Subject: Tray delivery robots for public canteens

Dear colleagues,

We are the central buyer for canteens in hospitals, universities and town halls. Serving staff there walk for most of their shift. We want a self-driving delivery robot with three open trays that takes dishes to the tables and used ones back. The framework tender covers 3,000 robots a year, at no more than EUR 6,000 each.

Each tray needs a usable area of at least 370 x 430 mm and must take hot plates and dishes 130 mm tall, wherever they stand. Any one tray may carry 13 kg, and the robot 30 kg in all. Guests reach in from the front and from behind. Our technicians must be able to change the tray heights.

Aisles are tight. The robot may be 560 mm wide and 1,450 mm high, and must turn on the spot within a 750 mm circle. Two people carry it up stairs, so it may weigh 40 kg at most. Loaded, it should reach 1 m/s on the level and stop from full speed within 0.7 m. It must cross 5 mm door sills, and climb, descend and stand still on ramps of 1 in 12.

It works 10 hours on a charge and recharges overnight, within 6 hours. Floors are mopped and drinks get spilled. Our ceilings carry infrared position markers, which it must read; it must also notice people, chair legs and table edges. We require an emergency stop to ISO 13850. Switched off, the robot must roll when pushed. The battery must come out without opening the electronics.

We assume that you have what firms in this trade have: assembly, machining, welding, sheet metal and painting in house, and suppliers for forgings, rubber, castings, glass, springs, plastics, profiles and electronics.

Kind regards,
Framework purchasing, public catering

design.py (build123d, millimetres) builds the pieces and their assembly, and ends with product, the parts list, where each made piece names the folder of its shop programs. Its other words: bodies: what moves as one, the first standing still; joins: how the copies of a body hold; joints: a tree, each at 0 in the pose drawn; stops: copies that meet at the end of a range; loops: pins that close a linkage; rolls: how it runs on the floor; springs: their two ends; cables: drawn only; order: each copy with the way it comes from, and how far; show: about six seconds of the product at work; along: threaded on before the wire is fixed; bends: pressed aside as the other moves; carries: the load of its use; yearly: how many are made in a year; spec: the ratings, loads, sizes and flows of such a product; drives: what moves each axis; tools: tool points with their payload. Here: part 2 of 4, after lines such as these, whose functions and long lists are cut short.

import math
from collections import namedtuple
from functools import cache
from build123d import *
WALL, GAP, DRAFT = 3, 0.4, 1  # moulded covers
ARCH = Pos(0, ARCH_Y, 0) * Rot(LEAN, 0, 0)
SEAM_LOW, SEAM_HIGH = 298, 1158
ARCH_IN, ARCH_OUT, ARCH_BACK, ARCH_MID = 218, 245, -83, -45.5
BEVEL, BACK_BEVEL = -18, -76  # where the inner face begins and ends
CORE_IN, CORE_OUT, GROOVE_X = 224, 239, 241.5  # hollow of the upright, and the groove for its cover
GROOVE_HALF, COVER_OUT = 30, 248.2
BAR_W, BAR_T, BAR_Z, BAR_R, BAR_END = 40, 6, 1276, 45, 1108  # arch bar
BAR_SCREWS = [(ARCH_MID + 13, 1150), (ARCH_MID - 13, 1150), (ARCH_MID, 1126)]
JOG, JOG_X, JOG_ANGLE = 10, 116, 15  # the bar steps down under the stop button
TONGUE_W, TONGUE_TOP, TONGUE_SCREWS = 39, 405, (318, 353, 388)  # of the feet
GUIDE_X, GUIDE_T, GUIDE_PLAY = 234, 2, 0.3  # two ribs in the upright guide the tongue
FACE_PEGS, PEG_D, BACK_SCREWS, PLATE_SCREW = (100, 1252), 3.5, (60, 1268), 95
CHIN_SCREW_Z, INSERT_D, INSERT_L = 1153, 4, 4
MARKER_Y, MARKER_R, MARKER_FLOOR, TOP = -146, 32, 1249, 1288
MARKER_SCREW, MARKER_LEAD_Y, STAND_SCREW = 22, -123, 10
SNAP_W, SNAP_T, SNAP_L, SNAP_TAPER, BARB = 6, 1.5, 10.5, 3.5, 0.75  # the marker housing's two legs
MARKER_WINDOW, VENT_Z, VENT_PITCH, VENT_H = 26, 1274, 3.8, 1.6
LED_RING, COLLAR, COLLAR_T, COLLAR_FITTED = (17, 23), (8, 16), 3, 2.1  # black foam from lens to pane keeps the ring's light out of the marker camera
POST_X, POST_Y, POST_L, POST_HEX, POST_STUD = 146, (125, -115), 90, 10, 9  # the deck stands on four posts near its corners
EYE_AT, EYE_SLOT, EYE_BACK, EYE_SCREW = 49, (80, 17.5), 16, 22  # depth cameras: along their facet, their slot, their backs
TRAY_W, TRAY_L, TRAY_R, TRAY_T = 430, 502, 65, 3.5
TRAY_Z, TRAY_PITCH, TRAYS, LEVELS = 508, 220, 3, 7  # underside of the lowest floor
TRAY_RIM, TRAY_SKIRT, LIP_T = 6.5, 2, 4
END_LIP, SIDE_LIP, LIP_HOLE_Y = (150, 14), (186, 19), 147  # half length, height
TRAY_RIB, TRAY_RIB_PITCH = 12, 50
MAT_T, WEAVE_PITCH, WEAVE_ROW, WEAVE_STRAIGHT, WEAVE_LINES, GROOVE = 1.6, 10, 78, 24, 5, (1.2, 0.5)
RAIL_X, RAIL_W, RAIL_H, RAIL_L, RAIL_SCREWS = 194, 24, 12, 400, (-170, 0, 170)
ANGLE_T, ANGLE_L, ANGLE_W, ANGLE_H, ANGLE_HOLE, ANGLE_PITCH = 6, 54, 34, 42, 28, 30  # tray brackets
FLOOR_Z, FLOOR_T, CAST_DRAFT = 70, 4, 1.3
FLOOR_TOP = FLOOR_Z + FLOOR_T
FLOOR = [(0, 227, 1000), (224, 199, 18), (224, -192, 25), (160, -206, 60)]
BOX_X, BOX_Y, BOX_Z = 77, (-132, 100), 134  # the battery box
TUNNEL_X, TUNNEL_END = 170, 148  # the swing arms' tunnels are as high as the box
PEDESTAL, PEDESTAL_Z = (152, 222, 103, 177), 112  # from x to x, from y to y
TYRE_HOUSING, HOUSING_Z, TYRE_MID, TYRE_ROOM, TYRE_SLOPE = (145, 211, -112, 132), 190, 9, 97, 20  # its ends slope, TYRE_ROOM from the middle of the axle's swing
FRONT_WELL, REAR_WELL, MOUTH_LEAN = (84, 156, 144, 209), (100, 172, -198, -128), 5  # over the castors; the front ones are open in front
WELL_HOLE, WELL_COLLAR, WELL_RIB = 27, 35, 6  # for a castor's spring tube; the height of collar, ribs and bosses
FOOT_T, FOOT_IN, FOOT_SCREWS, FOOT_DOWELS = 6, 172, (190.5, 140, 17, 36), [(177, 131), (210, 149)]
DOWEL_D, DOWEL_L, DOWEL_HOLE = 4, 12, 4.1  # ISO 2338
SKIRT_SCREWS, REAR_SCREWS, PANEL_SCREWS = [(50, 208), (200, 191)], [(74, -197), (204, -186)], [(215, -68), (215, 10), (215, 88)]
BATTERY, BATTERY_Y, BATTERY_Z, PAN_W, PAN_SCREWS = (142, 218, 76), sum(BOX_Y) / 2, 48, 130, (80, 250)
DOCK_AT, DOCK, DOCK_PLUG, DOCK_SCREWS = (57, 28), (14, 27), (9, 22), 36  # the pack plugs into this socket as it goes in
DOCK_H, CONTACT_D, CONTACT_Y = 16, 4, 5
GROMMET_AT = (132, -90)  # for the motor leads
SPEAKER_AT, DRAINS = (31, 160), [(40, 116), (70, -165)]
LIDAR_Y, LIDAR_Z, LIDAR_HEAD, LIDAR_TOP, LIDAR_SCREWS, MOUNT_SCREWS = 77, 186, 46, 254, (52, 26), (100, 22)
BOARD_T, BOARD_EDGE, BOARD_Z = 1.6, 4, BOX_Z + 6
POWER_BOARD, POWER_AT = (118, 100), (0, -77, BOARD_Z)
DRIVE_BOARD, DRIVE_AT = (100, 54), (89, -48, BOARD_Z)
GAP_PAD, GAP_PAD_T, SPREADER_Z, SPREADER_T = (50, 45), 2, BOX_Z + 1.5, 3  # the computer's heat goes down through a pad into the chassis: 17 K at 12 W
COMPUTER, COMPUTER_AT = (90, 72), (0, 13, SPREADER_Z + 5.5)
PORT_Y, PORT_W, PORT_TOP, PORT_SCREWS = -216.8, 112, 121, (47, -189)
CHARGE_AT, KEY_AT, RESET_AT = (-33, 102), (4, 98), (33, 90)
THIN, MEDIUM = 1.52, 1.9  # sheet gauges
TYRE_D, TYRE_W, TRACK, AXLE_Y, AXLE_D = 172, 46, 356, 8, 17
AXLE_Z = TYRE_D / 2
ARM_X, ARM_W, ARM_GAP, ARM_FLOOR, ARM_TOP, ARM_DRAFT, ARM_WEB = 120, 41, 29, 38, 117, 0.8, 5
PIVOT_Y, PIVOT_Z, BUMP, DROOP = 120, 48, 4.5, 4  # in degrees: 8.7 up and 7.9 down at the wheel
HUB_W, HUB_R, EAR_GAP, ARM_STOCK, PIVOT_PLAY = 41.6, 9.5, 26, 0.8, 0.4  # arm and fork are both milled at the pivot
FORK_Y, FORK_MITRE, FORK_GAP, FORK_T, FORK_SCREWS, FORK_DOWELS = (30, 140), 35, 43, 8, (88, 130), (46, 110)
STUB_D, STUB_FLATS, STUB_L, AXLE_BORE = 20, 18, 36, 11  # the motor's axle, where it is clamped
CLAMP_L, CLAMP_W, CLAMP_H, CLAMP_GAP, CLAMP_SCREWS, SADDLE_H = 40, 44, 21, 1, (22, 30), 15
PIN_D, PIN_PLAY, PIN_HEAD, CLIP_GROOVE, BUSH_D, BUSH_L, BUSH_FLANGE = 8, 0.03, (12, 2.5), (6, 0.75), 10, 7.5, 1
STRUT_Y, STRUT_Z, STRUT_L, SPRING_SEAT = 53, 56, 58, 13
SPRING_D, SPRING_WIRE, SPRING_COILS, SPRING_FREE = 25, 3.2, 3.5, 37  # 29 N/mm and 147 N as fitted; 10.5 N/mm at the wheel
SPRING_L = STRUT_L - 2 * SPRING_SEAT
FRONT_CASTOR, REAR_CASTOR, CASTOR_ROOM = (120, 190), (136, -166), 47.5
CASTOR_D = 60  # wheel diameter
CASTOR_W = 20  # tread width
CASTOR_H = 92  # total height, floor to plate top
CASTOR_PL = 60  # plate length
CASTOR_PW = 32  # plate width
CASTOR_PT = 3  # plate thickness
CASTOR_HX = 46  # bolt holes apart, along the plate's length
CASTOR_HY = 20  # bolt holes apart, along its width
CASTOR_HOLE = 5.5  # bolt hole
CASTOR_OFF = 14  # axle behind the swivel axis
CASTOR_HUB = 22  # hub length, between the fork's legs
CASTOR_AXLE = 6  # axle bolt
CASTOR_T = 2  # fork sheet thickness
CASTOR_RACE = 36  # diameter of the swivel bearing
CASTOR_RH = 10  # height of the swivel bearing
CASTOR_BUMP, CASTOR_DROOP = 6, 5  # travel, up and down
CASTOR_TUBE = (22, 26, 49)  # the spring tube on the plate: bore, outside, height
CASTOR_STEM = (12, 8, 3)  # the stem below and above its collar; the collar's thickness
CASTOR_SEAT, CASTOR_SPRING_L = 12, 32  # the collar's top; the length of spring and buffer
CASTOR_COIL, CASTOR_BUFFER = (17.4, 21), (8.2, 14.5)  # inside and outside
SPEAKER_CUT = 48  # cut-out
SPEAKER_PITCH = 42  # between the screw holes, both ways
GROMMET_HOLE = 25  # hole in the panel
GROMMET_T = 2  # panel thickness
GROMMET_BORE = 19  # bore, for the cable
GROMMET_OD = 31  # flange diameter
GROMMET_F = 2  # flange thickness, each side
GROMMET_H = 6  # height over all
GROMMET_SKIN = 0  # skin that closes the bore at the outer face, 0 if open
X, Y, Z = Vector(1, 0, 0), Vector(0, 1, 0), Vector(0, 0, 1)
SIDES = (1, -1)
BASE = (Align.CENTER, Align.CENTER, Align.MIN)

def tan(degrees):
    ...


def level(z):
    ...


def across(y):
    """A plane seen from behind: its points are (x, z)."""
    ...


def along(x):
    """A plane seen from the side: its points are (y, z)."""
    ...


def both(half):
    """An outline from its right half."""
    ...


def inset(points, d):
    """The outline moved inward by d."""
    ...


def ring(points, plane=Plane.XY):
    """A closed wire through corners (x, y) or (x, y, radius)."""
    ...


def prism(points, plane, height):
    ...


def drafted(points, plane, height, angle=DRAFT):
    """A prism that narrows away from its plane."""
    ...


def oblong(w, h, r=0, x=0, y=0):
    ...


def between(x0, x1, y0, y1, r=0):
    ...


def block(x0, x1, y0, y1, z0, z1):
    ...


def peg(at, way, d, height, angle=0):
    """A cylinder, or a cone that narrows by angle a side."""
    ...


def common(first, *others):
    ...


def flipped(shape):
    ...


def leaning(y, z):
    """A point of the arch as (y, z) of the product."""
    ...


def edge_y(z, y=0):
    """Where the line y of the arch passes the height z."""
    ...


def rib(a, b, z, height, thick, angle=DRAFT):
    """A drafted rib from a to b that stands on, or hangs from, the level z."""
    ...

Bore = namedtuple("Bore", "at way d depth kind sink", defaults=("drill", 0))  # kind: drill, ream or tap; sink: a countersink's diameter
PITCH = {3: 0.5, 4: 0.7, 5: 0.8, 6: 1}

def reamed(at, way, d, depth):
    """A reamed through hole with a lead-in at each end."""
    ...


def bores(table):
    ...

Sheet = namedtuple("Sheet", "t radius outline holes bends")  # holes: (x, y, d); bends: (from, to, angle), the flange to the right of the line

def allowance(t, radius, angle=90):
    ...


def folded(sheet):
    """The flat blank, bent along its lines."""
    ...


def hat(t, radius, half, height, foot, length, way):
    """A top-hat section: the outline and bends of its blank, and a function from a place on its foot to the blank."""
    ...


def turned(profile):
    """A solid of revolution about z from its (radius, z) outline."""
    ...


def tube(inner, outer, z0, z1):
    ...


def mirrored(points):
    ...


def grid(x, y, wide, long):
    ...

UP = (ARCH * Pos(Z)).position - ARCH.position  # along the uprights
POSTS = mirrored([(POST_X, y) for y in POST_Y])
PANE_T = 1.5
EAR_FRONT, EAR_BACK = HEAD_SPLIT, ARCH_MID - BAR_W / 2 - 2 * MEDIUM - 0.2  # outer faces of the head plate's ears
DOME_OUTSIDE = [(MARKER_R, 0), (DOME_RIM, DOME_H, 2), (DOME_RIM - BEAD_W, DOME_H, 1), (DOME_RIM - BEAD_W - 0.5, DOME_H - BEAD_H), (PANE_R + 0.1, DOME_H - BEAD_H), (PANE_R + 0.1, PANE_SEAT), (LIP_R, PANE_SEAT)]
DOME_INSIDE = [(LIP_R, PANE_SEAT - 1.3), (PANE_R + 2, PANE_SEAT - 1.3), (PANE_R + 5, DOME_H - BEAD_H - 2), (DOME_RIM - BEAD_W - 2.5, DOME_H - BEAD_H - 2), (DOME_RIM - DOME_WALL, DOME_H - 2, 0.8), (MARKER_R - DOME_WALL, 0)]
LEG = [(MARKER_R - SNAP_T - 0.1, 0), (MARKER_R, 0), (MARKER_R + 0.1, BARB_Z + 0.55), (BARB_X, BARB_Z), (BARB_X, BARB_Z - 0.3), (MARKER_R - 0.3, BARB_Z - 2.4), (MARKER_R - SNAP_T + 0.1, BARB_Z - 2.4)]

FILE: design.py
def make_marker_housing():
    with BuildPart() as dome:
        with BuildSketch(Plane.XZ):
            add(Face(ring(DOME_OUTSIDE + DOME_INSIDE)))
        revolve(axis=Axis.Z)
        taper = drafted(oblong(3 * MARKER_R, SNAP_W), level(0), -SNAP_L - 4, SNAP_TAPER)  # the mould shuts off along the legs' edges
        add([common(prism([(s * x, z) for x, z in LEG], across(SNAP_W), 2 * SNAP_W), taper) for s in SIDES])
        for row in range(3):  # vents: three in front and behind, two at each front corner
            z = VENT_Z + row * VENT_PITCH - MARKER_FLOOR
            for x, wide, way in [(0, 24, 1), (0, 25, -1), *([(s * 21.5, 9, 1) for s in SIDES] if row else [])]:
                add(drafted(oblong(wide, VENT_H, 0.6, x, z), across(way * 12), -way * 22, -0.6), mode=Mode.SUBTRACT)
    return dome.part


def make_marker_window():
    with BuildPart() as pane:
        Cylinder(MARKER_WINDOW / 2, PANE_T, align=BASE)
    return pane.part


def make_lens_collar():
    with BuildPart() as collar:
        Cylinder(COLLAR[1] / 2, COLLAR_T, align=BASE)
        Cylinder(COLLAR[0] / 2, COLLAR_T, align=BASE, mode=Mode.SUBTRACT)
    return collar.part


# Trays
TRAY_OUTLINE = oblong(TRAY_W, TRAY_L, TRAY_R)
TRAY_HOLES = [
    *(Bore((s * TRAY_W / 2, y, SIDE_LIP[1] - 7), X * -s, 3, LIP_T + 2) for s in SIDES for y in (-LIP_HOLE_Y, LIP_HOLE_Y)),
    *(Bore((s * RAIL_X, y, TRAY_T), -Z, 4.5, TRAY_T, sink=9) for s in SIDES for y in RAIL_SCREWS),
]


def make_tray(drilled=True):
    lip = lambda half, top: [(-half - 1, 1), (half + 1, 1), (half, top, 4), (-half, top, 4)]
    with BuildPart() as tray:
        add(drafted(TRAY_OUTLINE, level(-TRAY_SKIRT), 30))
        heights = block(-300, 300, -300, 300, -10, TRAY_RIM) + [prism(lip(*SIDE_LIP), along(s * 200), s * 30) for s in SIDES] + [prism(lip(*END_LIP), across(s * 230), -s * 30) for s in SIDES]
        add(heights, mode=Mode.INTERSECT)
        add([drafted(inset(TRAY_OUTLINE, LIP_T), level(TRAY_T), 30, -DRAFT), drafted(inset(TRAY_OUTLINE, LIP_T - 1), level(0), -5, -DRAFT)], mode=Mode.SUBTRACT)
        reach = RAIL_X - RAIL_W / 2 - 1
        add([rib((-reach, k * TRAY_RIB_PITCH), (reach, k * TRAY_RIB_PITCH), 0.5, -TRAY_RIB - 0.5, 2, 0.5) for k in range(-4, 5)])
        add([rib((x, -4 * TRAY_RIB_PITCH - 12), (x, 4 * TRAY_RIB_PITCH + 12), 0.5, -TRAY_RIB - 0.5, 2, 0.5) for x in (-reach + 5, -60, 60, reach - 5)])
        if drilled:
            add(bores(TRAY_HOLES), mode=Mode.SUBTRACT)
    return tray.part


def weave():
    """The mat's grooves: bundles that cross over and under each other, as lines (x, y)."""
    band, slant = WEAVE_LINES * WEAVE_PITCH, WEAVE_ROW - WEAVE_STRAIGHT
    a, b, end = WEAVE_STRAIGHT / 2, WEAVE_ROW - WEAVE_STRAIGHT / 2, WEAVE_ROW - 0.8
    tile = []
    for k in range(WEAVE_LINES):
        x = (k + 0.5) * WEAVE_PITCH - band
        tile.append([(x, 0.8), (x, a), (x + band, b), (x + band, end)])
        run = (k + 0.5) * WEAVE_PITCH / 2
        tile.append([(x + band, 0.8), (x + band, a), (x + band - run, a + run * slant / band)])
        tile.append([(-x - band, end), (-x - band, b), (run - x - band, b - run * slant / band)])
    for row in range(-3, 3):
        for column in (-3, -1, 1, 3):
            for line in tile:
                points = [((1 if row % 2 else -1) * (x + column * band), y + row * WEAVE_ROW) for x, y in line]
                if all(math.hypot(max(abs(x) - TRAY_W / 2 + TRAY_R, 0), max(abs(y) - TRAY_L / 2 + TRAY_R, 0)) < TRAY_R - 9 for x, y in points):
                    yield points


def make_mat():
    outline, (wide, deep) = inset(TRAY_OUTLINE, LIP_T + 0.5), GROOVE
    grooves = [ring([*((x - wide * 0.6, y) for x, y in line), *((x + wide * 0.6, y) for x, y in reversed(line))], level(MAT_T - deep)) for line in weave()]
    with BuildPart() as mat:
        add(prism(outline, Plane.XY, MAT_T - deep))
        add(Solid.extrude(Face(ring(outline, level(MAT_T - deep)), grooves), Z * deep))
    return mat.part


LEVEL_STEP = TRAY_PITCH * (TRAYS - 1) / (LEVELS - 1)
LEVEL_Z = [TRAY_Z - RAIL_H + k * LEVEL_STEP for k in range(LEVELS)]  # tops of the brackets
LEVEL_Y = [edge_y(z - ANGLE_HOLE, ARCH_MID) for z in LEVEL_Z]
RAIL_STEP = LEVEL_Y[0] - LEVEL_Y[1]
RAIL_HOLES = [*(Bore((0, y, 0), -Z, 4, RAIL_H, "tap") for y in RAIL_SCREWS), *(Bore((0, LEVEL_Y[0] - k * RAIL_STEP, 0), -Z, 5, RAIL_H, "tap") for k in range(-1, LEVELS + 1))]


def make_tray_rail():
    with BuildPart() as rail:
        with Locations((0, 0, -RAIL_H)):
            Box(RAIL_W, RAIL_L, RAIL_H, align=BASE)
        add(bores(RAIL_HOLES), mode=Mode.SUBTRACT)
    return rail.part


ANGLE = [(0, 0, 1), (-ANGLE_W, 0, 1), (-ANGLE_W, -ANGLE_T, 1), (-ANGLE_T, -ANGLE_T, 4), (-ANGLE_T, -ANGLE_H, 2), (0, -ANGLE_H, 1)]
ANGLE_HOLES = [*(Bore((RAIL_X - ARCH_IN, s * RAIL_STEP, 0), -Z, 5.5, ANGLE_T) for s in SIDES), *(Bore((-ANGLE_T, s * ANGLE_PITCH / 2, -ANGLE_HOLE), X, 5.5, ANGLE_T, sink=11.3) for s in SIDES)]  # the cones set the tray level


def make_tray_bracket():
    with BuildPart() as bracket:
        with BuildSketch(across(0)):
            add(Face(ring(ANGLE)))
        extrude(amount=ANGLE_L / 2, both=True)
        add(bores(ANGLE_HOLES), mode=Mode.SUBTRACT)
    return bracket.part


# Uprights and arch
def hook(way):
    """One side of the groove that the white cover slides in."""
    y = ARCH_MID + 3.5 + way * GROOVE_HALF
    return [(ARCH_OUT, y - way * 2.5, 0.4), (ARCH_OUT - 1.5, y - way * 2.5, 0.4), (ARCH_OUT - 1.5, y), (GROOVE_X, y)]


def guide(way):
    """One of the two ribs between which the foot's tongue stands."""
    y = ARCH_MID + way * (TONGUE_W / 2 + GUIDE_PLAY)
    return [(CORE_OUT, y + way * GUIDE_T, 0.5), (GUIDE_X, y + way * GUIDE_T, 0.8), (GUIDE_X, y, 0.8), (CORE_OUT, y)]


UPRIGHT = [(ARCH_OUT, -1, 0.6), (ARCH_IN, BEVEL, 7), (ARCH_IN, BACK_BEVEL, 4.5), (ARCH_OUT, ARCH_BACK, 0.6), *hook(-1), *reversed(hook(1))]
UPRIGHT_VOID = [(CORE_OUT, -7.6, 1), (ARCH_IN + 3, -19, 2), (ARCH_IN + 3, -22.5, 0.5), (CORE_IN, -24.5, 0.5), (CORE_IN, -66.5, 0.5), (ARCH_IN + 3, -68.5, 0.5), (ARCH_IN + 3, -74.3, 1.5), (CORE_OUT, -79, 1), *guide(-1), *reversed(guide(1))]


def upright_holes(side):
    inner = lambda y, z: (side * ARCH_IN, y, z)
    levels = [Plane(ARCH).to_local_coords(Vector(0, y + s * ANGLE_PITCH / 2, z - ANGLE_HOLE)) for y, z in zip(LEVEL_Y, LEVEL_Z) for s in SIDES]
    return [
        *(Bore(inner(p.Y, p.Z), X * side, 5, CORE_IN - ARCH_IN + 1, "tap") for p in levels),
        *(Bore(inner(y, z), X * side, 4.5, CORE_IN - ARCH_IN + 1, sink=9) for y, z in BAR_SCREWS),
        *(Bore((side * GROOVE_X, ARCH_MID, z), X * -side, 5.5, GROOVE_X - CORE_OUT + 1) for z in TONGUE_SCREWS),
    ]


def make_upright(side):
    with BuildPart() as upright:
        with BuildSketch(level(SEAM_LOW)):
            add(Face(ring(UPRIGHT), [ring(UPRIGHT_VOID)]))
        extrude(amount=SEAM_HIGH - SEAM_LOW, dir=Z)
        if side < 0:
            mirror(about=Plane.YZ, mode=Mode.REPLACE)
        add(bores(upright_holes(side)), mode=Mode.SUBTRACT)
    return upright.part


def make_right_upright():
    return make_upright(1)


def make_left_upright():
    return make_upright(-1)


COVER_MID, COVER_HALF, COVER_L = ARCH_MID + 3.5, 42.5, SEAM_HIGH - SEAM_LOW - 2 * GAP
COVER = [(y, x, r) for y, x, r in both([
    (0, COVER_OUT + 1, 900), (COVER_HALF, COVER_OUT, 1.6), (COVER_HALF, ARCH_OUT + 0.15, 0.4), (GROOVE_HALF - 2.8, ARCH_OUT + 0.15, 0), (GROOVE_HALF - 2.8, ARCH_OUT - 1.7, 0),
    (GROOVE_HALF - 0.3, ARCH_OUT - 1.7, 0.4), (GROOVE_HALF - 0.3, GROOVE_X + 0.2, 0.4), (GROOVE_HALF - 4.6, GROOVE_X + 0.2, 0.4), (GROOVE_HALF - 4.6, ARCH_OUT + 1.2, 0.5)])]


def make_upright_cover():
    with BuildPart() as cover:
        with BuildSketch():
            add(Face(ring([(x, y, r) for y, x, r in COVER])))
        extrude(amount=COVER_L, dir=Z)
    return cover.part


BAR_HOLES = [
    *(Bore((s * (CORE_IN + BAR_T), y, z), X * -s, 4, BAR_T, "tap") for s in SIDES for y, z in BAR_SCREWS),
    *(Bore((s * STAND_SCREW, ARCH_MID, BAR_Z + BAR_T), -Z, 4.5, BAR_T) for s in SIDES),
    *(Bore((s * PLATE_SCREW, ARCH_MID, BAR_Z + BAR_T), -Z, 4, BAR_T, "tap") for s in SIDES),
]
BAR_BEND, BAR_SIDE, BAR_TOP = BAR_R + BAR_T / 2, CORE_IN + BAR_T / 2, BAR_Z + BAR_T / 2
BAR_PATH = [(BAR_SIDE, BAR_END), (BAR_SIDE, BAR_TOP - JOG), (JOG_X + JOG / tan(JOG_ANGLE), BAR_TOP - JOG), (JOG_X, BAR_TOP), (-BAR_SIDE, BAR_TOP), (-BAR_SIDE, BAR_END)]  # the corners of its centre line


def make_arch_bar():
    centre = [(*p, BAR_BEND) for p in BAR_PATH]
    outer, inner = ([(x, BAR_END) if k in (0, len(centre) - 1) else (x, z, r) for k, (x, z, r) in enumerate(inset(centre, s * BAR_T / 2))] for s in (-1, 1))
    with BuildPart() as bar:
        with BuildSketch(across(ARCH_MID)):
            add(Face(ring([*outer, *reversed(inner)])))
        extrude(amount=BAR_W / 2, both=True)
        add(bores(BAR_HOLES), mode=Mode.SUBTRACT)
    return bar.part


def head_plate_sheet():
    """It lies on the arch bar; four ears hang from it and carry the head shells."""
    bend, top, ear = allowance(MEDIUM, MEDIUM), BAR_Z + BAR_T - MEDIUM, 8
    front, back = EAR_FRONT - 2 * MEDIUM, EAR_BACK + 2 * MEDIUM
    (fx, fz), (bx, bz) = FACE_PEGS, BACK_SCREWS
    fy, by = front + bend + top - fz, back - bend - top + bz
    half = [(fx - ear, front - 2), (fx - ear, fy + 7, 3), (fx + ear, fy + 7, 3), (fx + ear, back + 2, 3), (bx + ear, back + 2), (bx + ear, by - 5.5, 3), (bx - ear, by - 5.5, 3), (bx - ear, back + 2)]
    bends = [((120, front + bend / 2), (-120, front + bend / 2), -90), ((-120, back - bend / 2), (120, back - bend / 2), -90)]
    return Sheet(MEDIUM, MEDIUM, both(half), mirrored([(fx, fy, PEG_D + 0.5), (bx, by, 4), (STAND_SCREW, ARCH_MID, 4.5), (PLATE_SCREW, ARCH_MID, 4.2)]), bends)


def make_head_plate():
    with BuildPart() as plate:
        add(folded(head_plate_sheet()))
    return plate.part


STAND_TOP, STAND_FOOT, STAND_L = MARKER_FLOOR - WALL, BAR_Z + BAR_T + MEDIUM, 56
STAND = [leaning(-62, STAND_FOOT), leaning(-29, STAND_FOOT), (leaning(-29, STAND_FOOT)[0], STAND_TOP), (leaning(-62, STAND_FOOT)[0], STAND_TOP)]  # a wedge: the marker camera stands level
STAND_HOLES = [*(Bore((s * MARKER_SCREW, MARKER_Y, STAND_TOP), -Z, 4, 17, "tap") for s in SIDES), *(Bore((s * STAND_SCREW, *leaning(ARCH_MID, STAND_FOOT)), UP, 4, 17, "tap") for s in SIDES)]


def make_camera_stand():
    with BuildPart() as stand:
        with BuildSketch(along(0)):
            add(Face(ring(STAND)))
        extrude(amount=STAND_L / 2, both=True)
        add(bores(STAND_HOLES), mode=Mode.SUBTRACT)
    return stand.part


# Chassis and feet
FOOT_WEB, FOOT_RIM, FOOT_DRAFT, FOOT_STOCK = 4.5, 4.5, 0.6, 1.1
FOOT_SEATS = [(x, y, PEDESTAL_Z + FOOT_T + (x + 5 - CORE_OUT + FOOT_WEB) * tan(FOOT_DRAFT)) for x, y in grid(*FOOT_SCREWS)]


def tongue_holes(side):
    return [Bore((side * CORE_OUT, *leaning(ARCH_MID, z)), X * -side, 5, CORE_OUT - CORE_IN, "tap") for z in TONGUE_SCREWS]


def flange_holes(side):
    screws = [Bore((side * x, y, PEDESTAL_Z), Z, 6.6, FOOT_T + 0.5) for x, y, _ in FOOT_SEATS]
    return [*screws, *(Bore((side * x, y, PEDESTAL_Z), Z, DOWEL_D, FOOT_T + 1, "ream", DOWEL_D + 0.6) for x, y in FOOT_DOWELS)]


def make_foot(side, machined=True):
    front, back, wide, deep = ARCH_MID + TONGUE_W / 2, ARCH_MID - TONGUE_W / 2, -73, CORE_OUT - FOOT_IN
    low = PEDESTAL_Z - FOOT_STOCK
    upper = [(170, 140, 8), (edge_y(195, front), 195, 30), (*leaning(front, TONGUE_TOP), 8), (*leaning(back, TONGUE_TOP), 8), (*leaning(back, SEAM_LOW - 4), 0), (*leaning(wide, SEAM_LOW - 30), 0), (104, 145, 30)]
    body = drafted([(170, low), *upper, (104, low)], along(CORE_OUT), -deep, FOOT_DRAFT)
    pocket = inset([(170, PEDESTAL_Z + FOOT_T - FOOT_RIM, 7), *upper, (104, PEDESTAL_Z + FOOT_T - FOOT_RIM, 7)], FOOT_RIM)
    with BuildPart() as foot:
        add(body)
        add(drafted(pocket, along(CORE_OUT - FOOT_WEB), -deep, -FOOT_DRAFT), mode=Mode.SUBTRACT)
        ties = [[leaning(y, z + dz) for y, dz in ((back + 2, -2), (front - 2, -2), (front - 2, 2), (back + 2, 2))] for z in (*TONGUE_SCREWS, SEAM_LOW - 6)]
        add([common(drafted(outline, along(CORE_OUT - 1), -40, DRAFT), body) for outline in (oblong(4, 44, 0, 140, 137), oblong(80, 4, 0, 135, 158), *ties)])
        add([peg((CORE_OUT - 1, *leaning(ARCH_MID, z)), -X, 11, 20, DRAFT) for z in TONGUE_SCREWS])
        inner = ARCH_IN + WALL + 0.8  # below the tongue a shoulder carries the upright
        add(prism([(inner, 420), (inner, 225), (206, 140), (FOOT_IN - 1, 124), (FOOT_IN - 1, 420)], across(300), 300), mode=Mode.SUBTRACT)
        add(ARCH * prism([(CORE_IN + 0.3, SEAM_LOW), (CORE_IN + 0.3, TONGUE_TOP - 8), (CORE_IN + 3, TONGUE_TOP + 1), (150, TONGUE_TOP + 1), (150, SEAM_LOW)], across(0), 120), mode=Mode.SUBTRACT)  # with a lead-in
        if not machined:
            add([peg((CORE_IN, *leaning(ARCH_MID, z)), X, 3.9, 12, 2) for z in TONGUE_SCREWS], mode=Mode.SUBTRACT)
        else:
            add(block(150, 250, 90, 190, 90, PEDESTAL_Z), mode=Mode.SUBTRACT)
            add(bores([*tongue_holes(1), *flange_holes(1)]), mode=Mode.SUBTRACT)
        if side < 0:
            mirror(about=Plane.YZ, mode=Mode.REPLACE)
    return foot.part


def make_right_foot():
    return make_foot(1)


def make_left_foot():
    return make_foot(-1)


def board_holes(size, x=0, y=0):
    return grid(x, y, size[0] - 2 * BOARD_EDGE, size[1] - 2 * BOARD_EDGE)


CASTORS, WELL_Z = mirrored([FRONT_CASTOR, REAR_CASTOR]), CASTOR_H + FLOOR_T
CASTOR_SCREWS = [p for x, y in CASTORS for p in grid(x, y, CASTOR_HX, CASTOR_HY)]
PIVOT_SCREWS, PIVOT_DOWELS = (mirrored([(ARM_X, y) for y in places]) for places in (FORK_SCREWS, FORK_DOWELS))
SPEAKER_SCREWS = [p for x, y in mirrored([SPEAKER_AT]) for p in grid(x, y, SPEAKER_PITCH, SPEAKER_PITCH)]
COMPUTER_SCREWS = board_holes(COMPUTER, *COMPUTER_AT[:2])
BOARD_SCREWS = [*board_holes(POWER_BOARD, *POWER_AT[:2]), *(p for x, y, _ in mirrored([DRIVE_AT]) for p in board_holes(DRIVE_BOARD[::-1], x, y))]
MOUNT_SEATS, PAN_SEATS = grid(0, LIDAR_Y, *MOUNT_SCREWS), grid(0, BATTERY_Y, *PAN_SCREWS)
DOCK_SEATS = [(DOCK_AT[0], DOCK_AT[1] + s * DOCK_SCREWS / 2) for s in SIDES]
BOSSES = [  # places, thread, the level that they grow from, their height
    (CASTOR_SCREWS, 5, WELL_Z, WELL_RIB),
    (PIVOT_SCREWS, 6, BOX_Z, 7),
    (POSTS, 6, BOX_Z, BOARD_Z - BOX_Z),
    (mirrored(grid(*FOOT_SCREWS)), 6, PEDESTAL_Z - FLOOR_T, -8),
    (mirrored([PORT_SCREWS]), 4, FLOOR_Z, -5),
    ([*mirrored([*SKIRT_SCREWS, *REAR_SCREWS, *PANEL_SCREWS]), *PAN_SEATS], 4, FLOOR_TOP, 5),
    (MOUNT_SEATS, 4, BOX_Z - FLOOR_T, -4),
    (DOCK_SEATS, 3, BOX_Z - FLOOR_T, -3),
    (SPEAKER_SCREWS, 3, FLOOR_TOP, 3),
    (BOARD_SCREWS, 3, BOX_Z, BOARD_Z - BOX_Z),
    (COMPUTER_SCREWS, 3, BOX_Z, SPREADER_Z - BOX_Z),
]
GROMMET_Z = BOX_Z - FLOOR_T + GROMMET_T
CHASSIS_HOLES = [
    *([Bore((x, y, z + (high if high > 0 else FLOOR_T)), -Z, d, abs(high) + FLOOR_T, "tap") for x, y in places] for places, d, z, high in BOSSES),
    *([Bore((x, y, z), -Z, DOWEL_HOLE, FLOOR_T) for x, y in places] for places, z in ((PIVOT_DOWELS, BOX_Z), (mirrored(FOOT_DOWELS), PEDESTAL_Z))),
]


def chassis_rises(t):
    """The battery box, the tunnels, wells and housings that shut the running gear off from the boards, and the pedestals; all are hollow from below."""
    rise = lambda outline, top: drafted(inset(outline, t), level(FLOOR_Z), top - FLOOR_Z - t, CAST_DRAFT)
    (rear, front), (x0, x1, y0, y1) = BOX_Y, PEDESTAL
    tunnel, front_well = between(BOX_X - FLOOR_T, TUNNEL_X, rear, TUNNEL_END, 8), between(*FRONT_WELL[:3], FRONT_WELL[3] + (60 if t else 0))
    pedestal = [(x0, y0 - 17), (TYRE_HOUSING[1], y0 - 17), (TYRE_HOUSING[1], y0), (x1, y0, 6), (x1, y1, 8), (x0, y1)]
    reach = lambda z: TYRE_ROOM / math.cos(math.radians(TYRE_SLOPE)) - (z - AXLE_Z) * tan(TYRE_SLOPE)
    arch = [(TYRE_MID + y, z, r) for y, z, r in both([(reach(0), 0, 0), (reach(HOUSING_Z), HOUSING_Z, 50)])]
    housing = common(rise(between(*TYRE_HOUSING), HOUSING_Z + 8), prism(inset(arch, t), along(0), 300))
    right = [rise(tunnel, BOX_Z), rise(pedestal, PEDESTAL_Z), housing, rise(front_well, WELL_Z), rise(between(*REAR_WELL, 8), WELL_Z)]
    box = both([(BOX_X, rear, 10), (BOX_X, front, 10)] if t else [(BOX_X + 12, rear), (BOX_X + 12, front)])
    return [rise(box, BOX_Z), *right, *map(flipped, right)]


def before_wells():
    """All above the floor that lies ahead of the front wells' mouths, which lean so that the die's halves shut there."""
    x, y, z = FRONT_WELL[1] + 2, FRONT_WELL[3] - 0.5, FLOOR_TOP
    return prism([(y, z), (300, z), (300, z + 100), (y - 100 * tan(MOUTH_LEAN), z + 100)], along(-x), 2 * x)


def chassis_cores(way, more=0):
    """The pins that core the bosses on top (way 1) or underneath (-1)."""
    return [peg(Vector(*p, z + high), Z * -way, d - PITCH[d] - 0.4 + 2 * more, abs(high) + FLOOR_T - 2 + more, 2) for places, d, z, high in BOSSES for p in places if d > 3 and high * way > 0]


def make_chassis(machined=True):
    with BuildPart() as chassis:
        add(drafted(both(FLOOR), level(FLOOR_Z), FLOOR_T, CAST_DRAFT))
        add(chassis_rises(0))
        add(rib((-FRONT_WELL[0] - 2, 195), (FRONT_WELL[0] + 2, 195), FLOOR_TOP - 1, 12, 4, 2))
        add([*chassis_rises(FLOOR_T), before_wells()], mode=Mode.SUBTRACT)
        for x, y in CASTORS:  # a collar, and two ribs from wall to wall, stiffen each castor's seat
            reach = (FRONT_WELL[1] - FRONT_WELL[0]) / 2 - 1.5
            add([peg((x, y, WELL_Z - 1), Z, WELL_COLLAR, WELL_RIB, 2), *(rib((x - reach, y + s * CASTOR_HY / 2), (x + reach, y + s * CASTOR_HY / 2), WELL_Z - 1, WELL_RIB, 5, 2) for s in SIDES)])
        for places, d, z, high in BOSSES:
            way = Z * math.copysign(1, high)
            add([peg(Vector(*p, z + high), -way, 2 * d, abs(high) + 1, -1.5 if high > 0 else -3) for p in places])
        ports = [peg((*p, FLOOR_Z), Z, SPEAKER_CUT, FLOOR_T + 4, -3) for p in mirrored([SPEAKER_AT])]
        grommets = [peg((*p, z), Z, d, FLOOR_T + 1, -angle) for p in mirrored([GROMMET_AT]) for z, d, angle in ((BOX_Z - FLOOR_T, GROMMET_HOLE, 3), (GROMMET_Z, GROMMET_OD + 1, 10))]
        dock = drafted(inset(oblong(*DOCK, 2, *DOCK_AT), -0.4), level(BOX_Z - FLOOR_T), FLOOR_T + 1, -3)
        drains = [peg((*p, FLOOR_Z), Z, 6.5, FLOOR_T + 1, -3) for p in mirrored(DRAINS)]
        tubes = [peg((*p, CASTOR_H), Z, WELL_HOLE, FLOOR_T + WELL_RIB, -3) for p in CASTORS]
        add([*ports, *grommets, dock, *drains, *tubes], mode=Mode.SUBTRACT)
        if machined:
            add([cutter for group in CHASSIS_HOLES for cutter in bores(group)], mode=Mode.SUBTRACT)
        else:
            add(chassis_cores(1) + chassis_cores(-1), mode=Mode.SUBTRACT)
    return chassis.part


def pan_sheet():
    """Drawn with x along the pack."""
    outline, bends, flat = hat(THIN, THIN, BATTERY[1] / 2 + 1.5 + THIN, FLOOR_Z - BATTERY_Z + THIN, PAN_SCREWS[1] / 2 + 8, PAN_W, 1)
    return Sheet(THIN, THIN, outline, [(x, y, 5) for x, y in grid(0, 0, 2 * flat(PAN_SCREWS[1] / 2), PAN_SCREWS[0])], bends)


def make_battery_pan():
    with BuildPart() as pan:
        add(folded(pan_sheet()))
    return pan.part


PAD, PAD_T = oblong(86, 160, 5), 9  # foam, pressed to 6 over the battery


def make_battery_pad():
    with BuildPart() as pad:
        with BuildSketch():
            add(Face(ring(PAD)))
        extrude(amount=PAD_T)
    return pad.part


def mount_sheet():
    outline, bends, flat = hat(MEDIUM, MEDIUM, 42, LIDAR_Z - BOX_Z, MOUNT_SCREWS[0] / 2 + 8, 36, -1)
    holes = [*((x, y, 3.4) for x, y in grid(0, 0, *LIDAR_SCREWS)), *((x, y, 5) for x, y in grid(0, 0, 2 * flat(MOUNT_SCREWS[0] / 2), MOUNT_SCREWS[1]))]
    return Sheet(MEDIUM, MEDIUM, outline, holes, bends)


def make_lidar_mount():
    with BuildPart() as mount:
        add(folded(mount_sheet()))
    return mount.part


def port_sheet():
    """Its foot is the blank's base; the wall with the sockets is bent up behind."""
    bend, start = allowance(THIN, THIN), PORT_Y + 2 * THIN
    flat = lambda z: start - bend - (z - FLOOR_TOP - 2 * THIN)
    outline = both([(PORT_W / 2, PORT_SCREWS[1] + 7, 4), (PORT_W / 2, flat(PORT_TOP), 4)])
    holes = [*((x, flat(z), d) for (x, z), d in ((CHARGE_AT, 16.2), (KEY_AT, 16.2), (RESET_AT, 12.2))), *mirrored([(*PORT_SCREWS, 5)])]
    return Sheet(THIN, THIN, outline, holes, [((-70, start - bend / 2), (70, start - bend / 2), 90)])


def make_connector_panel():
    with BuildPart() as panel:
        add(folded(port_sheet()))
    return panel.part


def board(size):
    with BuildPart() as bare:
        with BuildSketch():
            RectangleRounded(*size, 2)
            with Locations(*board_holes(size)):
                Circle(1.6, mode=Mode.SUBTRACT)
        extrude(amount=BOARD_T)
    return bare.part


def make_power_board():
    return board(POWER_BOARD)


def make_drive_board():
    return board(DRIVE_BOARD)


# Suspension
SADDLE_Z, SADDLE_TOP, SADDLE_Y = AXLE_Z + CLAMP_GAP / 2, AXLE_Z + SADDLE_H, (AXLE_Y - CLAMP_W / 2, AXLE_Y + CLAMP_W / 2 + 1)
STEP_LEAN, SLOT_W = 5, STUB_D + 0.1  # the wall ahead of the saddle leans, so that the die's halves shut there; the axle's slot
ARM_HEEL = SADDLE_Y[1] + (SADDLE_Z - ARM_FLOOR) * tan(STEP_LEAN)
ARM_UNDERSIDE = [(SADDLE_Y[0], SADDLE_Z), (SADDLE_Y[1], SADDLE_Z), (ARM_HEEL, ARM_FLOOR), (PIVOT_Y + 11, ARM_FLOOR)]  # as (y, z); the die parts along it
ARM_BACK = [(PIVOT_Y + 10.5, PIVOT_Z + 11, 9), (STRUT_Y - 3, 96, 30), (AXLE_Y + 16, ARM_TOP, 8), (SADDLE_Y[0] + 0.5, ARM_TOP, 3)]
STRUT_BAY, KEY_BAY, KEY_HOLE = (ARM_HEEL + ARM_WEB, STRUT_Y + 16), (STRUT_Y + 22, PIVOT_Y - 13), 12  # a key reaches the fork's rear screw through the second

CLAMP_SEATS = grid(0, 0, *CLAMP_SCREWS)
ARM_HOLES = [
    *reamed((HUB_W / 2, PIVOT_Y, PIVOT_Z), -X, BUSH_D, HUB_W),
    *reamed((ARM_W / 2, STRUT_Y, STRUT_Z), -X, PIN_D, ARM_W),
    *(Bore((x, AXLE_Y + y, SADDLE_TOP), -Z, 5, SADDLE_TOP - SADDLE_Z, "tap") for x, y in CLAMP_SEATS),
]


def axle_slot(stock=0):
    """As milled, or as cast with stock and draft."""
    top = AXLE_Z + STUB_FLATS / 2 - stock
    return drafted(oblong(200, SLOT_W - 2 * stock, 0, 0, AXLE_Y), level(SADDLE_Z - 1), top - SADDLE_Z + 1, 3 if stock else 0)


def saddle_notch():
    """It cores the saddle out from below, between its screws."""
    return drafted(between(-6, 6, SADDLE_Y[0] - 5, SADDLE_Y[1] - 0.2, 2), level(SADDLE_Z - 1), STUB_FLATS / 2 + 1, 3)


def make_swing_arm(machined=True):
    """Two walls from the pivot to a saddle on the motor's axle; the strut stands between them."""
    high = ARM_TOP - ARM_FLOOR + 1
    side_view = lambda outline, wide: common(prism(outline, along(-wide), 2 * wide), drafted(oblong(wide, 400), level(ARM_FLOOR), high, ARM_DRAFT))
    bay = lambda wide, y0, y1: between(-wide / 2, wide / 2, y0, y1, 2)
    hub = [(PIVOT_Y + y, z, r) for y, z, r in both([(HUB_R, ARM_FLOOR, 0), (HUB_R - 0.5, PIVOT_Z + HUB_R, 8)])]
    with BuildPart() as arm:
        add([side_view(ARM_UNDERSIDE + ARM_BACK, ARM_W), side_view(hub, HUB_W + 2 * ARM_STOCK)])
        (y0, y1), flare = STRUT_BAY, high * tan(CAST_DRAFT)
        strut_bay = Solid.make_loft([ring(bay(ARM_GAP, y0, y1), level(ARM_FLOOR)), ring(bay(ARM_GAP + 2 * flare, y0 - high * tan(STEP_LEAN), y1 + flare), level(ARM_FLOOR + high))], True)
        key_bay = drafted(bay(ARM_GAP, *KEY_BAY), level(ARM_FLOOR + ARM_WEB), high, -CAST_DRAFT)
        ears = drafted(bay(EAR_GAP, KEY_BAY[1] + 6, PIVOT_Y + 20), level(ARM_FLOOR), high, -CAST_DRAFT)
        saddle = prism([(-20, ARM_FLOOR), (-20, SADDLE_TOP), (SADDLE_Y[1] - 4.5, SADDLE_TOP, 2), (STRUT_BAY[0] - 3, SADDLE_Z + 2), (STRUT_BAY[0] - 3, ARM_FLOOR)], along(-ARM_W), 2 * ARM_W)
        pockets = [drafted(between(*sorted((s * 3.5, s * ARM_GAP / 2)), SADDLE_Y[0] + 4, STRUT_Y, 2), level(SADDLE_Z), high, -2) - saddle for s in SIDES]  # they leave three ribs over the axle
        add([strut_bay, key_bay, ears, *pockets, peg((0, FORK_SCREWS[0], ARM_FLOOR), Z, KEY_HOLE, ARM_WEB + 1, -3), axle_slot(ARM_STOCK), saddle_notch()], mode=Mode.SUBTRACT)
        if machined:
            add([axle_slot(), *(block(s * HUB_W / 2, s * ARM_W, PIVOT_Y - 20, PIVOT_Y + 20, 0, ARM_TOP) for s in SIDES), *bores(ARM_HOLES)], mode=Mode.SUBTRACT)
        else:
            add([peg((x, AXLE_Y + y, SADDLE_TOP), -Z, 3.8, 11, 2) for x, y in CLAMP_SEATS], mode=Mode.SUBTRACT)
    return arm.part


FORK_W, FORK_TOP, STRUT_PIN = FORK_GAP + 2 * FORK_T, BOX_Z - FLOOR_T, (STRUT_Y, STRUT_Z + STRUT_L)
FORK_PINS, JAW_GAP, JAW_TOP = [(PIVOT_Y, PIVOT_Z), STRUT_PIN], HUB_W + 2 * BUSH_FLANGE + PIVOT_PLAY, PIVOT_Z + 10  # the legs' tips are milled to JAW_GAP
FORK = both([(FORK_W / 2, FORK_TOP, 1), (FORK_W / 2, ARM_FLOOR, 1), (FORK_GAP / 2, ARM_FLOOR, 2), (FORK_GAP / 2, FORK_TOP - FORK_T, 1)])
FORK_HOLES = [
    *(bore for y, z in FORK_PINS for bore in reamed((FORK_W / 2, y, z), -X, PIN_D, FORK_W)),
    *(Bore((0, y, FORK_TOP), -Z, 6.6, FORK_T) for y in FORK_SCREWS),
    *(Bore((0, y, FORK_TOP), -Z, DOWEL_D, FORK_T, "ream", DOWEL_D + 0.6) for y in FORK_DOWELS),
]


def fork_end(z):
    """Where its mitred rear end passes the height z."""
    return FORK_Y[0] + (FORK_TOP - z) * tan(FORK_MITRE)


def make_pivot_fork():
    with BuildPart() as fork:
        with BuildSketch(across(FORK_Y[1])):
            add(Face(ring(FORK)))
        extrude(amount=FORK_Y[1] - FORK_Y[0], dir=-Y)
        add(prism([(0, 0), (fork_end(0), 0), (fork_end(BOX_Z), BOX_Z), (0, BOX_Z)], along(-FORK_W), 2 * FORK_W), mode=Mode.SUBTRACT)
        add([block(-JAW_GAP / 2, JAW_GAP / 2, *FORK_Y, 0, JAW_TOP), *bores(FORK_HOLES)], mode=Mode.SUBTRACT)
    return fork.part


CLAMP = both([(CLAMP_W / 2, CLAMP_H, 1), (CLAMP_W / 2, CLAMP_GAP / 2, 0.5), (STUB_D / 2 + 0.1, CLAMP_GAP / 2, 0.5), (STUB_D / 2 + 0.1, STUB_FLATS / 2, 5)])  # as (y, z) from the axle
CLAMP_HOLES = [Bore((x, y, CLAMP_H), -Z, 5.5, CLAMP_H) for x, y in CLAMP_SEATS]


def make_axle_clamp():
    """It stays CLAMP_GAP off the arm's saddle, so the screws, tightened crosswise to 4 N m, press both on the axle's flats."""
    with BuildPart() as clamp:
        with BuildSketch(along(0)):
            add(Face(ring(CLAMP)))
        extrude(amount=CLAMP_L / 2, both=True)
        add(bores(CLAMP_HOLES), mode=Mode.SUBTRACT)
    return clamp.part


END_PLAY = 0.7  # of the pins and the strut's eyes, between faces that stay as cast or extruded
STRUT_HEAD = ARM_W / 2 - (STRUT_Z - PIN_HEAD[0] / 2 - ARM_FLOOR) * tan(ARM_DRAFT)  # where the strut pin's head meets the arm's drafted side
FORK_GRIP, STRUT_GRIP, PIN_END = FORK_W + END_PLAY, round(2 * STRUT_HEAD + END_PLAY, 1), 2.5


def pin_profile(grip, d=PIN_D - PIN_PLAY):
    """Head and shank as (radius, z), without the groove."""
    (head, high), end = PIN_HEAD, -grip - CLIP_GROOVE[1] - PIN_END
    return [(0, high), (head / 2 - 0.5, high), (head / 2, high - 0.5), (head / 2, 0), (d / 2, 0), (d / 2, end + 0.6), (d / 2 - 0.6, end), (0, end)]


def make_pin(grip):
    groove, wide = CLIP_GROOVE
    with BuildPart() as pin:
        with BuildSketch(Plane.XZ):
            Polygon(*pin_profile(grip), align=None)
            with Locations((groove / 2, -grip)):
                Rectangle(PIN_D, wide, align=(Align.MIN, Align.MAX), mode=Mode.SUBTRACT)
        revolve(axis=Axis.Z)
    return pin.part


def make_fork_pin():
    return make_pin(FORK_GRIP)


def make_strut_pin():
    return make_pin(STRUT_GRIP)


def make_spring():
    with BuildPart() as spring:
        Cylinder(SPRING_D / 2, SPRING_L, align=BASE)
        Cylinder(SPRING_D / 2 - SPRING_WIRE, SPRING_L, align=BASE, mode=Mode.SUBTRACT)
    return spring.part


# Bought parts
HEADS = {"ISO7380": {4: (7.6, 2.2, 2.5), 5: (9.5, 2.75, 3)}, "ISO4762": {5: (8.5, 5, 4), 6: (10, 6, 5)}, "ISO10642": {4: (8.96, 2.48, 2.5), 5: (11.2, 3.1, 3), 6: (13.44, 3.72, 4)}, "ISO7045": {3: (5.6, 2.4, 0)}, "TAPPING": {3.5: (6.6, 2.9, 0)}}  # across, high, key


@cache
def make_screw(kind, d, length):
    wide, high, key = HEADS[kind][d]
    r, tip = d / 2, d / 8
    head = {
        "ISO4762": [(r, 0), (wide / 2, 0), (wide / 2, high - 0.5), (wide / 2 - 0.5, high), (0, high)],
        "ISO10642": [(r, -high), (wide / 2, 0), (0, 0)],
    }.get(kind, [(r, 0), (wide / 2, 0), (wide / 2, 0.25 * high), (0.4 * wide, 0.7 * high), (0.25 * wide, high), (0, high)])
    with BuildPart() as screw:
        with BuildSketch(Plane.XZ):
            Polygon((0, -length), (r - tip, -length), (r, tip - length), *head, align=None)
        revolve(axis=Axis.Z)
        with BuildSketch(level(head[-1][1])):
            if key:
                RegularPolygon(key / 2, 6, major_radius=False)
            else:
                Rectangle(0.45 * wide, 0.8)
                Rectangle(0.8, 0.45 * wide)
        extrude(amount=-0.42 * d, mode=Mode.SUBTRACT)
    return screw.part


def bought(*solids, less=()):
    with BuildPart() as part:
        add(list(solids))
        if less:
            add(list(less), mode=Mode.SUBTRACT)
    return part.part


def hexagon(across_flats, z0, z1):
    r = across_flats / math.sqrt(3)
    return prism([(r * math.cos(k * math.pi / 3), r * math.sin(k * math.pi / 3)) for k in range(6)], level(z0), z1 - z0)


def make_clip():
    return bought(tube(CLIP_GROOVE[0], 12, 0, 0.7), less=[prism([(-2.65, 0), (2.65, 0), (2.65, -2.5), (4, -7), (-4, -7), (-2.65, -2.5)], level(-1), 3)])


def make_bush():
    r = (BUSH_D + 0.03) / 2  # sold oversize for a bore H7
    low = BUSH_FLANGE - BUSH_L
    return bought(turned([(4, BUSH_FLANGE), (7.5, BUSH_FLANGE), (7.5, 0), (r, 0), (r, low + 0.6), (r - 0.2, low), (4, low)]))


def make_sleeve(bore, d, flange, thick):
    """A compression limiter, z up from the plastic's underside."""
    r = d / 2 + 0.04  # over its knurl
    return bought(turned([(bore / 2, -thick), (flange / 2, -thick), (flange / 2, 0), (r, 0), (r, WALL - 0.5), (r - 0.2, WALL), (bore / 2, WALL)]))


def make_dowel():
    r = DOWEL_D / 2
    return bought(turned([(0, 0), (r - 0.2, 0), (r, 0.6), (r, DOWEL_L - 0.6), (r - 0.2, DOWEL_L), (0, DOWEL_L)]))


def make_insert():
    return bought(tube(3, INSERT_D, -INSERT_L, 0))


def make_grommet():
    with BuildPart() as grommet:
        with Locations((0, 0, GROMMET_F / 2), (0, 0, -GROMMET_T - GROMMET_F / 2)):
            Cylinder(GROMMET_OD / 2, GROMMET_F)
        fillet(grommet.edges(), 0.4 * GROMMET_F)
        with Locations((0, 0, -GROMMET_T / 2)):
            Cylinder(GROMMET_HOLE / 2, GROMMET_T)  # the groove that the panel sits in
        with Locations((0, 0, GROMMET_F - GROMMET_SKIN)):
            Cylinder(GROMMET_BORE / 2, GROMMET_H - GROMMET_SKIN, align=(Align.CENTER, Align.CENTER, Align.MAX), mode=Mode.SUBTRACT)
        rims = grommet.edges().filter_by(GeomType.CIRCLE).filter_by(lambda e: abs(e.radius - GROMMET_BORE / 2) < 0.01).sort_by(Axis.Z)
        fillet(rims[:1] if GROMMET_SKIN else rims, 0.2 * GROMMET_F)
    return grommet.part


def make_post():
    return bought(hexagon(POST_HEX, 0, POST_L), peg((0, 0, 0), -Z, 6, POST_STUD), less=[peg((0, 0, POST_L), -Z, 6, 14)])


# The hub motor, z outward from the middle of the tyre
SHOULDER_Z = ARM_X + CLAMP_L / 2 - TRACK / 2
AXLE_END = SHOULDER_Z - STUB_L
MOTOR_POLES, MAGNET_BORE, MAGNET_T = 28, 119, 2.5  # the magnets stand in a steel ring


def make_motor_axle():
    r, stub, bore = AXLE_D / 2, STUB_D / 2, AXLE_BORE / 2
    shaft = turned([(bore, AXLE_END), (stub - 0.8, AXLE_END), (stub, AXLE_END + 0.8), (stub, SHOULDER_Z), (12, SHOULDER_Z), (12, -27), (r, -27), (r, 9), (6, 9), (6, 17), (0, 17), (0, -4), (bore, -4)])
    return bought(shaft, less=[*(block(s * STUB_FLATS / 2, s * stub, -stub, stub, AXLE_END, SHOULDER_Z) for s in SIDES), peg((0, 0, -8), Y, 6, 12)])


def make_motor_stator():
    slots = [Rot(0, 0, 15 * k) * block(44, 60, -3.5, 3.5, -12, 14) for k in range(24)]
    return bought(turned([(AXLE_D / 2, -4), (14, -4), (14, -1), (37, -1), (37, -10), (59, -10), (59, 12), (37, 12), (37, 2), (14, 2), (14, 7), (AXLE_D / 2, 7)]), less=slots)


def make_motor_winding():
    return bought(tube(86, 112, -14, -10), tube(86, 112, 12, 16), *(Rot(0, 0, 15 * k) * block(44.2, 55.5, -3.3, 3.3, -11, 13) for k in range(24)))


def make_motor_magnets():
    return bought(tube(MAGNET_BORE, 131, -11, 13), less=[Rot(0, 0, 360 * k / MOTOR_POLES) * block(58, MAGNET_BORE / 2 + MAGNET_T, -1, 1, -12, 14) for k in range(MOTOR_POLES)])


def make_motor_shell():
    return bought(turned([(65.5, -19), (72.5, -19), (72.5, 22), (40, 22), (38, 23), (0, 23), (0, 19), (12, 19), (12, 17), (14, 17), (14, 9), (18, 9), (18, 19), (65.5, 19)]))


def make_motor_cover():
    return bought(turned([(15, -26), (21, -26), (23, -22), (72.5, -22), (72.5, -19), (65.5, -19), (65.5, -17), (62, -17), (62, -19), (21, -19), (21, -11), (17.5, -11), (17.5, -21), (15, -21)]))


def make_motor_tyre():
    r, half = TYRE_D / 2, TYRE_W / 2
    return bought(turned([(72.5, -half + 1), (r, -half, 8), (r, half, 8), (72.5, half - 1)]))


def make_motor_encoder():
    return bought(tube(46, 66, -13.5, -12), *(peg((30 * math.cos(a), 30 * math.sin(a), -12), Z, 4, 11) for a in (0, 2.1, 4.2)))


# The spring strut, z up from its lower pin
def strut_length(swing):
    """Between its pins, with the arm swung down so far."""
    low = Vector(0, STRUT_Y - PIVOT_Y, STRUT_Z - PIVOT_Z).rotate(Axis.X, swing)
    return (Vector(0, STRUT_PIN[0] - PIVOT_Y, STRUT_PIN[1] - PIVOT_Z) - low).length


STROKE, PISTON = [strut_length(swing) - STRUT_L for swing in (-BUMP, DROOP)], (19, 23)


def strut_eye(z, wide):
    return peg((-wide / 2, 0, z), X, 14, wide), peg((-wide, 0, z), X, PIN_D + 0.03, 2 * wide)


def make_strut_body():
    eye_tube, eye_bore = strut_eye(0, ARM_GAP - 0.3)
    low, high = (z + way for z, way in zip(PISTON, STROKE))  # the piston's stops
    barrel = turned([(0, 4), (5.5, 4), (5.5, 10.5), (13, 10.5), (13, SPRING_SEAT), (9, SPRING_SEAT), (9, 16), (8, 17), (8, 33), (3.05, 33), (3.05, high), (6.05, high), (6.05, low), (0, low)])
    return bought(eye_tube, barrel, less=[eye_bore])


def make_strut_rod():
    low, high = PISTON
    return bought(turned([(0, low), (6, low), (6, high), (3, high), (3, STRUT_L - 9), (0, STRUT_L - 9)]))


def make_strut_head():
    eye_tube, eye_bore = strut_eye(STRUT_L, FORK_GAP - END_PLAY)
    top = STRUT_L - SPRING_SEAT
    return bought(eye_tube, turned([(3, top - 5), (9, top - 5), (9, top), (13, top), (13, top + 2.5), (5.5, top + 2.5), (5.5, STRUT_L - 4), (0, STRUT_L - 4), (0, STRUT_L - 9), (3, STRUT_L - 9)]), less=[eye_bore])


def make_castor_plate():
    (bore, outside, high), (low_d, high_d, collar) = CASTOR_TUBE, CASTOR_STEM
    floor, roof = CASTOR_SEAT - collar - CASTOR_DROOP, CASTOR_SEAT + CASTOR_SPRING_L
    with BuildPart() as plate:
        with Locations((0, 0, -CASTOR_PT / 2)):
            Box(CASTOR_PL, CASTOR_PW, CASTOR_PT)
        fillet(plate.edges().filter_by(Axis.Z), 5)
        with GridLocations(CASTOR_HX, CASTOR_HY, 2, 2):
            Hole(CASTOR_HOLE / 2)
        Cylinder(outside / 2, high, align=BASE)
        chamfer(plate.edges().sort_by(Axis.Z)[-1], 1)
        add([peg((0, 0, floor), Z, bore, roof - floor), peg((0, 0, floor), -Z, low_d + 0.06, 20), peg((0, 0, roof), Z, high_d + 0.06, 20)], mode=Mode.SUBTRACT)  # the stem runs in a bush at each end
    return plate.part


def make_castor_stem():
    """With the upper ball race, which stops on the plate, and the king pin, riveted under the fork."""
    (low, high, collar), top = (CASTOR_STEM[0] / 2, CASTOR_STEM[1] / 2, CASTOR_STEM[2]), -CASTOR_PT - CASTOR_BUMP
    race, crown, end, wide = top - 0.45 * CASTOR_RH, top - CASTOR_RH - CASTOR_T - 0.2, CASTOR_TUBE[2] + CASTOR_DROOP, CASTOR_COIL[1] / 2
    pin = [(0, crown - 1.8), (3.6, crown - 1.8), (5.8, crown), (CASTOR_AXLE / 2 + 1, crown), (CASTOR_AXLE / 2 + 1, race), (0.46 * CASTOR_RACE, race), (0.36 * CASTOR_RACE, top)]
    return bought(turned([*pin, (low, top), (low, CASTOR_SEAT - collar), (wide, CASTOR_SEAT - collar), (wide, CASTOR_SEAT), (high, CASTOR_SEAT), (high, end), (0, end)]))


def make_castor_fork():
    top, axle = -CASTOR_PT - CASTOR_BUMP - CASTOR_RH, CASTOR_D / 2 - CASTOR_H
    with BuildPart() as fork:
        with BuildSketch(Plane.YZ):  # bent sheet: a crown and two legs
            with Locations((0, top - CASTOR_H)):
                RectangleRounded(CASTOR_HUB + 2 * CASTOR_T, 2 * CASTOR_H, 2.5 * CASTOR_T)
                RectangleRounded(CASTOR_HUB, 2 * CASTOR_H - 2 * CASTOR_T, 1.5 * CASTOR_T, mode=Mode.SUBTRACT)
        extrude(amount=2 * CASTOR_D, both=True)
        with BuildSketch(Plane.XZ):  # outline from the side
            with Locations((-CASTOR_OFF, axle)):
                Circle(1.3 * CASTOR_AXLE)
            with Locations((0, top - CASTOR_RH / 2)):
                Rectangle(CASTOR_RACE, CASTOR_RH)
            make_hull()
        extrude(amount=CASTOR_D, both=True, mode=Mode.INTERSECT)
        with Locations((0, 0, top)):  # lower ball race
            Cone(CASTOR_RACE / 2, 0.46 * CASTOR_RACE, 0.5 * CASTOR_RH, align=(Align.CENTER, Align.CENTER, Align.MIN))
        with Locations((0, 0, top)):
            Cylinder(CASTOR_AXLE / 2 + 1.1, 3 * CASTOR_RH, mode=Mode.SUBTRACT)
        with Locations(Location((-CASTOR_OFF, 0, axle), (90, 0, 0))):
            Cylinder(CASTOR_AXLE / 2, CASTOR_HUB + 2 * CASTOR_T + 1.6 * CASTOR_AXLE)
        for side in (-1, 1):  # bolt head and nut
            with BuildSketch(Plane((-CASTOR_OFF, side * (CASTOR_HUB / 2 + CASTOR_T), axle), (1, 0, 0), (0, side, 0))):
                RegularPolygon(0.8 * CASTOR_AXLE, 6, major_radius=False)
            extrude(amount=0.65 * CASTOR_AXLE)
    return fork.part


def make_castor_wheel():
    with BuildPart() as wheel:
        with Locations(Location((-CASTOR_OFF, 0, CASTOR_D / 2 - CASTOR_H), (90, 0, 0))):
            Cylinder(CASTOR_D / 2, CASTOR_W)
        fillet(wheel.edges().filter_by(GeomType.CIRCLE), 0.16 * CASTOR_W)
        for side in (-1, 1):
            with Locations(Location((-CASTOR_OFF, side * CASTOR_W / 2, CASTOR_D / 2 - CASTOR_H), (90, 0, 0))):
                Cylinder(0.38 * CASTOR_D, 0.06 * CASTOR_W, mode=Mode.SUBTRACT)  # the rim lies in from the tread
                Cylinder(0.33 * CASTOR_D, 0.6 * CASTOR_W, mode=Mode.SUBTRACT)
        with Locations(Location((-CASTOR_OFF, 0, CASTOR_D / 2 - CASTOR_H), (90, 0, 0))):
            Cylinder(0.9 * CASTOR_AXLE + 2, CASTOR_HUB - 0.4)
            Cylinder(CASTOR_AXLE / 2 + 0.1, 2 * CASTOR_HUB, mode=Mode.SUBTRACT)
    return wheel.part


def make_battery():
    (w, l, h), at = BATTERY, (DOCK_AT[0], DOCK_AT[1] - BATTERY_Y)
    sleeves = [peg((at[0], at[1] + s * CONTACT_Y, h + 3), Z, CONTACT_D, 12) for s in SIDES]
    return bought(prism(oblong(w, l, 7), Plane.XY, h), prism(oblong(*DOCK_PLUG, 2, *at), level(h), 14), less=sleeves)


def make_battery_socket():
    """On the battery box; its mouth hangs through the roof and has a lead-in."""
    flange, mouth = oblong(DOCK[0], DOCK_SCREWS + 8, 3), inset(oblong(*DOCK_PLUG, 2), -0.2)
    less = [prism(mouth, level(-7), 11.5), drafted(inset(mouth, -1.6), level(-7), 3, 28), *(peg((0, s * DOCK_SCREWS / 2, 0), Z, 3.6, 3) for s in SIDES)]
    seats = [peg((0, s * CONTACT_Y, 0), Z, CONTACT_D, DOCK_H) for s in SIDES]
    return bought(prism(oblong(*DOCK, 2), level(-7), DOCK_H + 7), prism(flange, Plane.XY, 3), less=less + seats)


def make_battery_contact():
    r = CONTACT_D / 2
    return bought(turned([(0, -5), (r - 0.8, -5), (r, -3.5), (r, DOCK_H), (0, DOCK_H)]))


SOCKET_H, COMPUTER_PLUGS = 12, {"reset": (28, -30), "power": (14, -30), "lidar": (0, -30), "head": (-14, -30), "camera": (38, -14), "speaker": (38, 2), "antenna": (38, 18)}  # the last three on both sides


def make_computer():
    places = {*COMPUTER_PLUGS.values(), *mirrored([p for p in COMPUTER_PLUGS.values() if p[0] > 30])}
    sockets = [block(x - 6, x + 6, y - 5, y + 5, BOARD_T, SOCKET_H) for x, y in sorted(places)]
    return bought(prism(oblong(*COMPUTER, 2), Plane.XY, BOARD_T), *sockets, less=[peg((x, y, -1), Z, 3.4, 4) for x, y in board_holes(COMPUTER)])


def make_heat_spreader():
    """The computer's base plate, with a block that meets the processor and a spacer at each screw."""
    high, holes = COMPUTER_AT[2] - SPREADER_Z, board_holes(COMPUTER)
    return bought(prism(oblong(*COMPUTER, 2), Plane.XY, SPREADER_T), prism(oblong(*GAP_PAD), Plane.XY, high), *(peg((x, y, 0), Z, 6, high) for x, y in holes), less=[peg((x, y, -1), Z, 3.4, high + 2) for x, y in holes])


def make_gap_pad():
    return bought(prism(oblong(*GAP_PAD), Plane.XY, GAP_PAD_T))


def make_lidar():
    body = [prism(oblong(68, 68, 12), Plane.XY, 22), peg((0, 0, 22), Z, LIDAR_HEAD, LIDAR_TOP - LIDAR_Z - 38)]
    return bought(*body, less=[peg((x, y, 0), Z, 3, 8) for x, y in grid(0, 0, *LIDAR_SCREWS)])


def make_lidar_window():
    return bought(turned([(0, 0), (LIDAR_HEAD / 2, 0), (LIDAR_HEAD / 2 - 1, 16, 2), (0, 16)]))


LENSES, LENS_D, PROJECTOR, PROJECTOR_D = (-31, 19), 8, -10, 13


def make_depth_camera():
    pockets = [peg((x, 0, -7), Z, d, 3) for x, d in (*((x, LENS_D) for x in LENSES), (PROJECTOR, PROJECTOR_D))]
    return bought(prism(oblong(76, 15, 7), level(-EYE_BACK), EYE_BACK - 5), less=[*pockets, *(peg((s * EYE_SCREW, 0, -EYE_BACK), Z, 3, 8) for s in SIDES)])


def make_lens(d):
    r = d / 2
    return bought(turned([(0, 0), (r, 0), (r, 2.2), (r - 1.5, 2.2), (r - 2, 1.2), (0, 1.2)]))
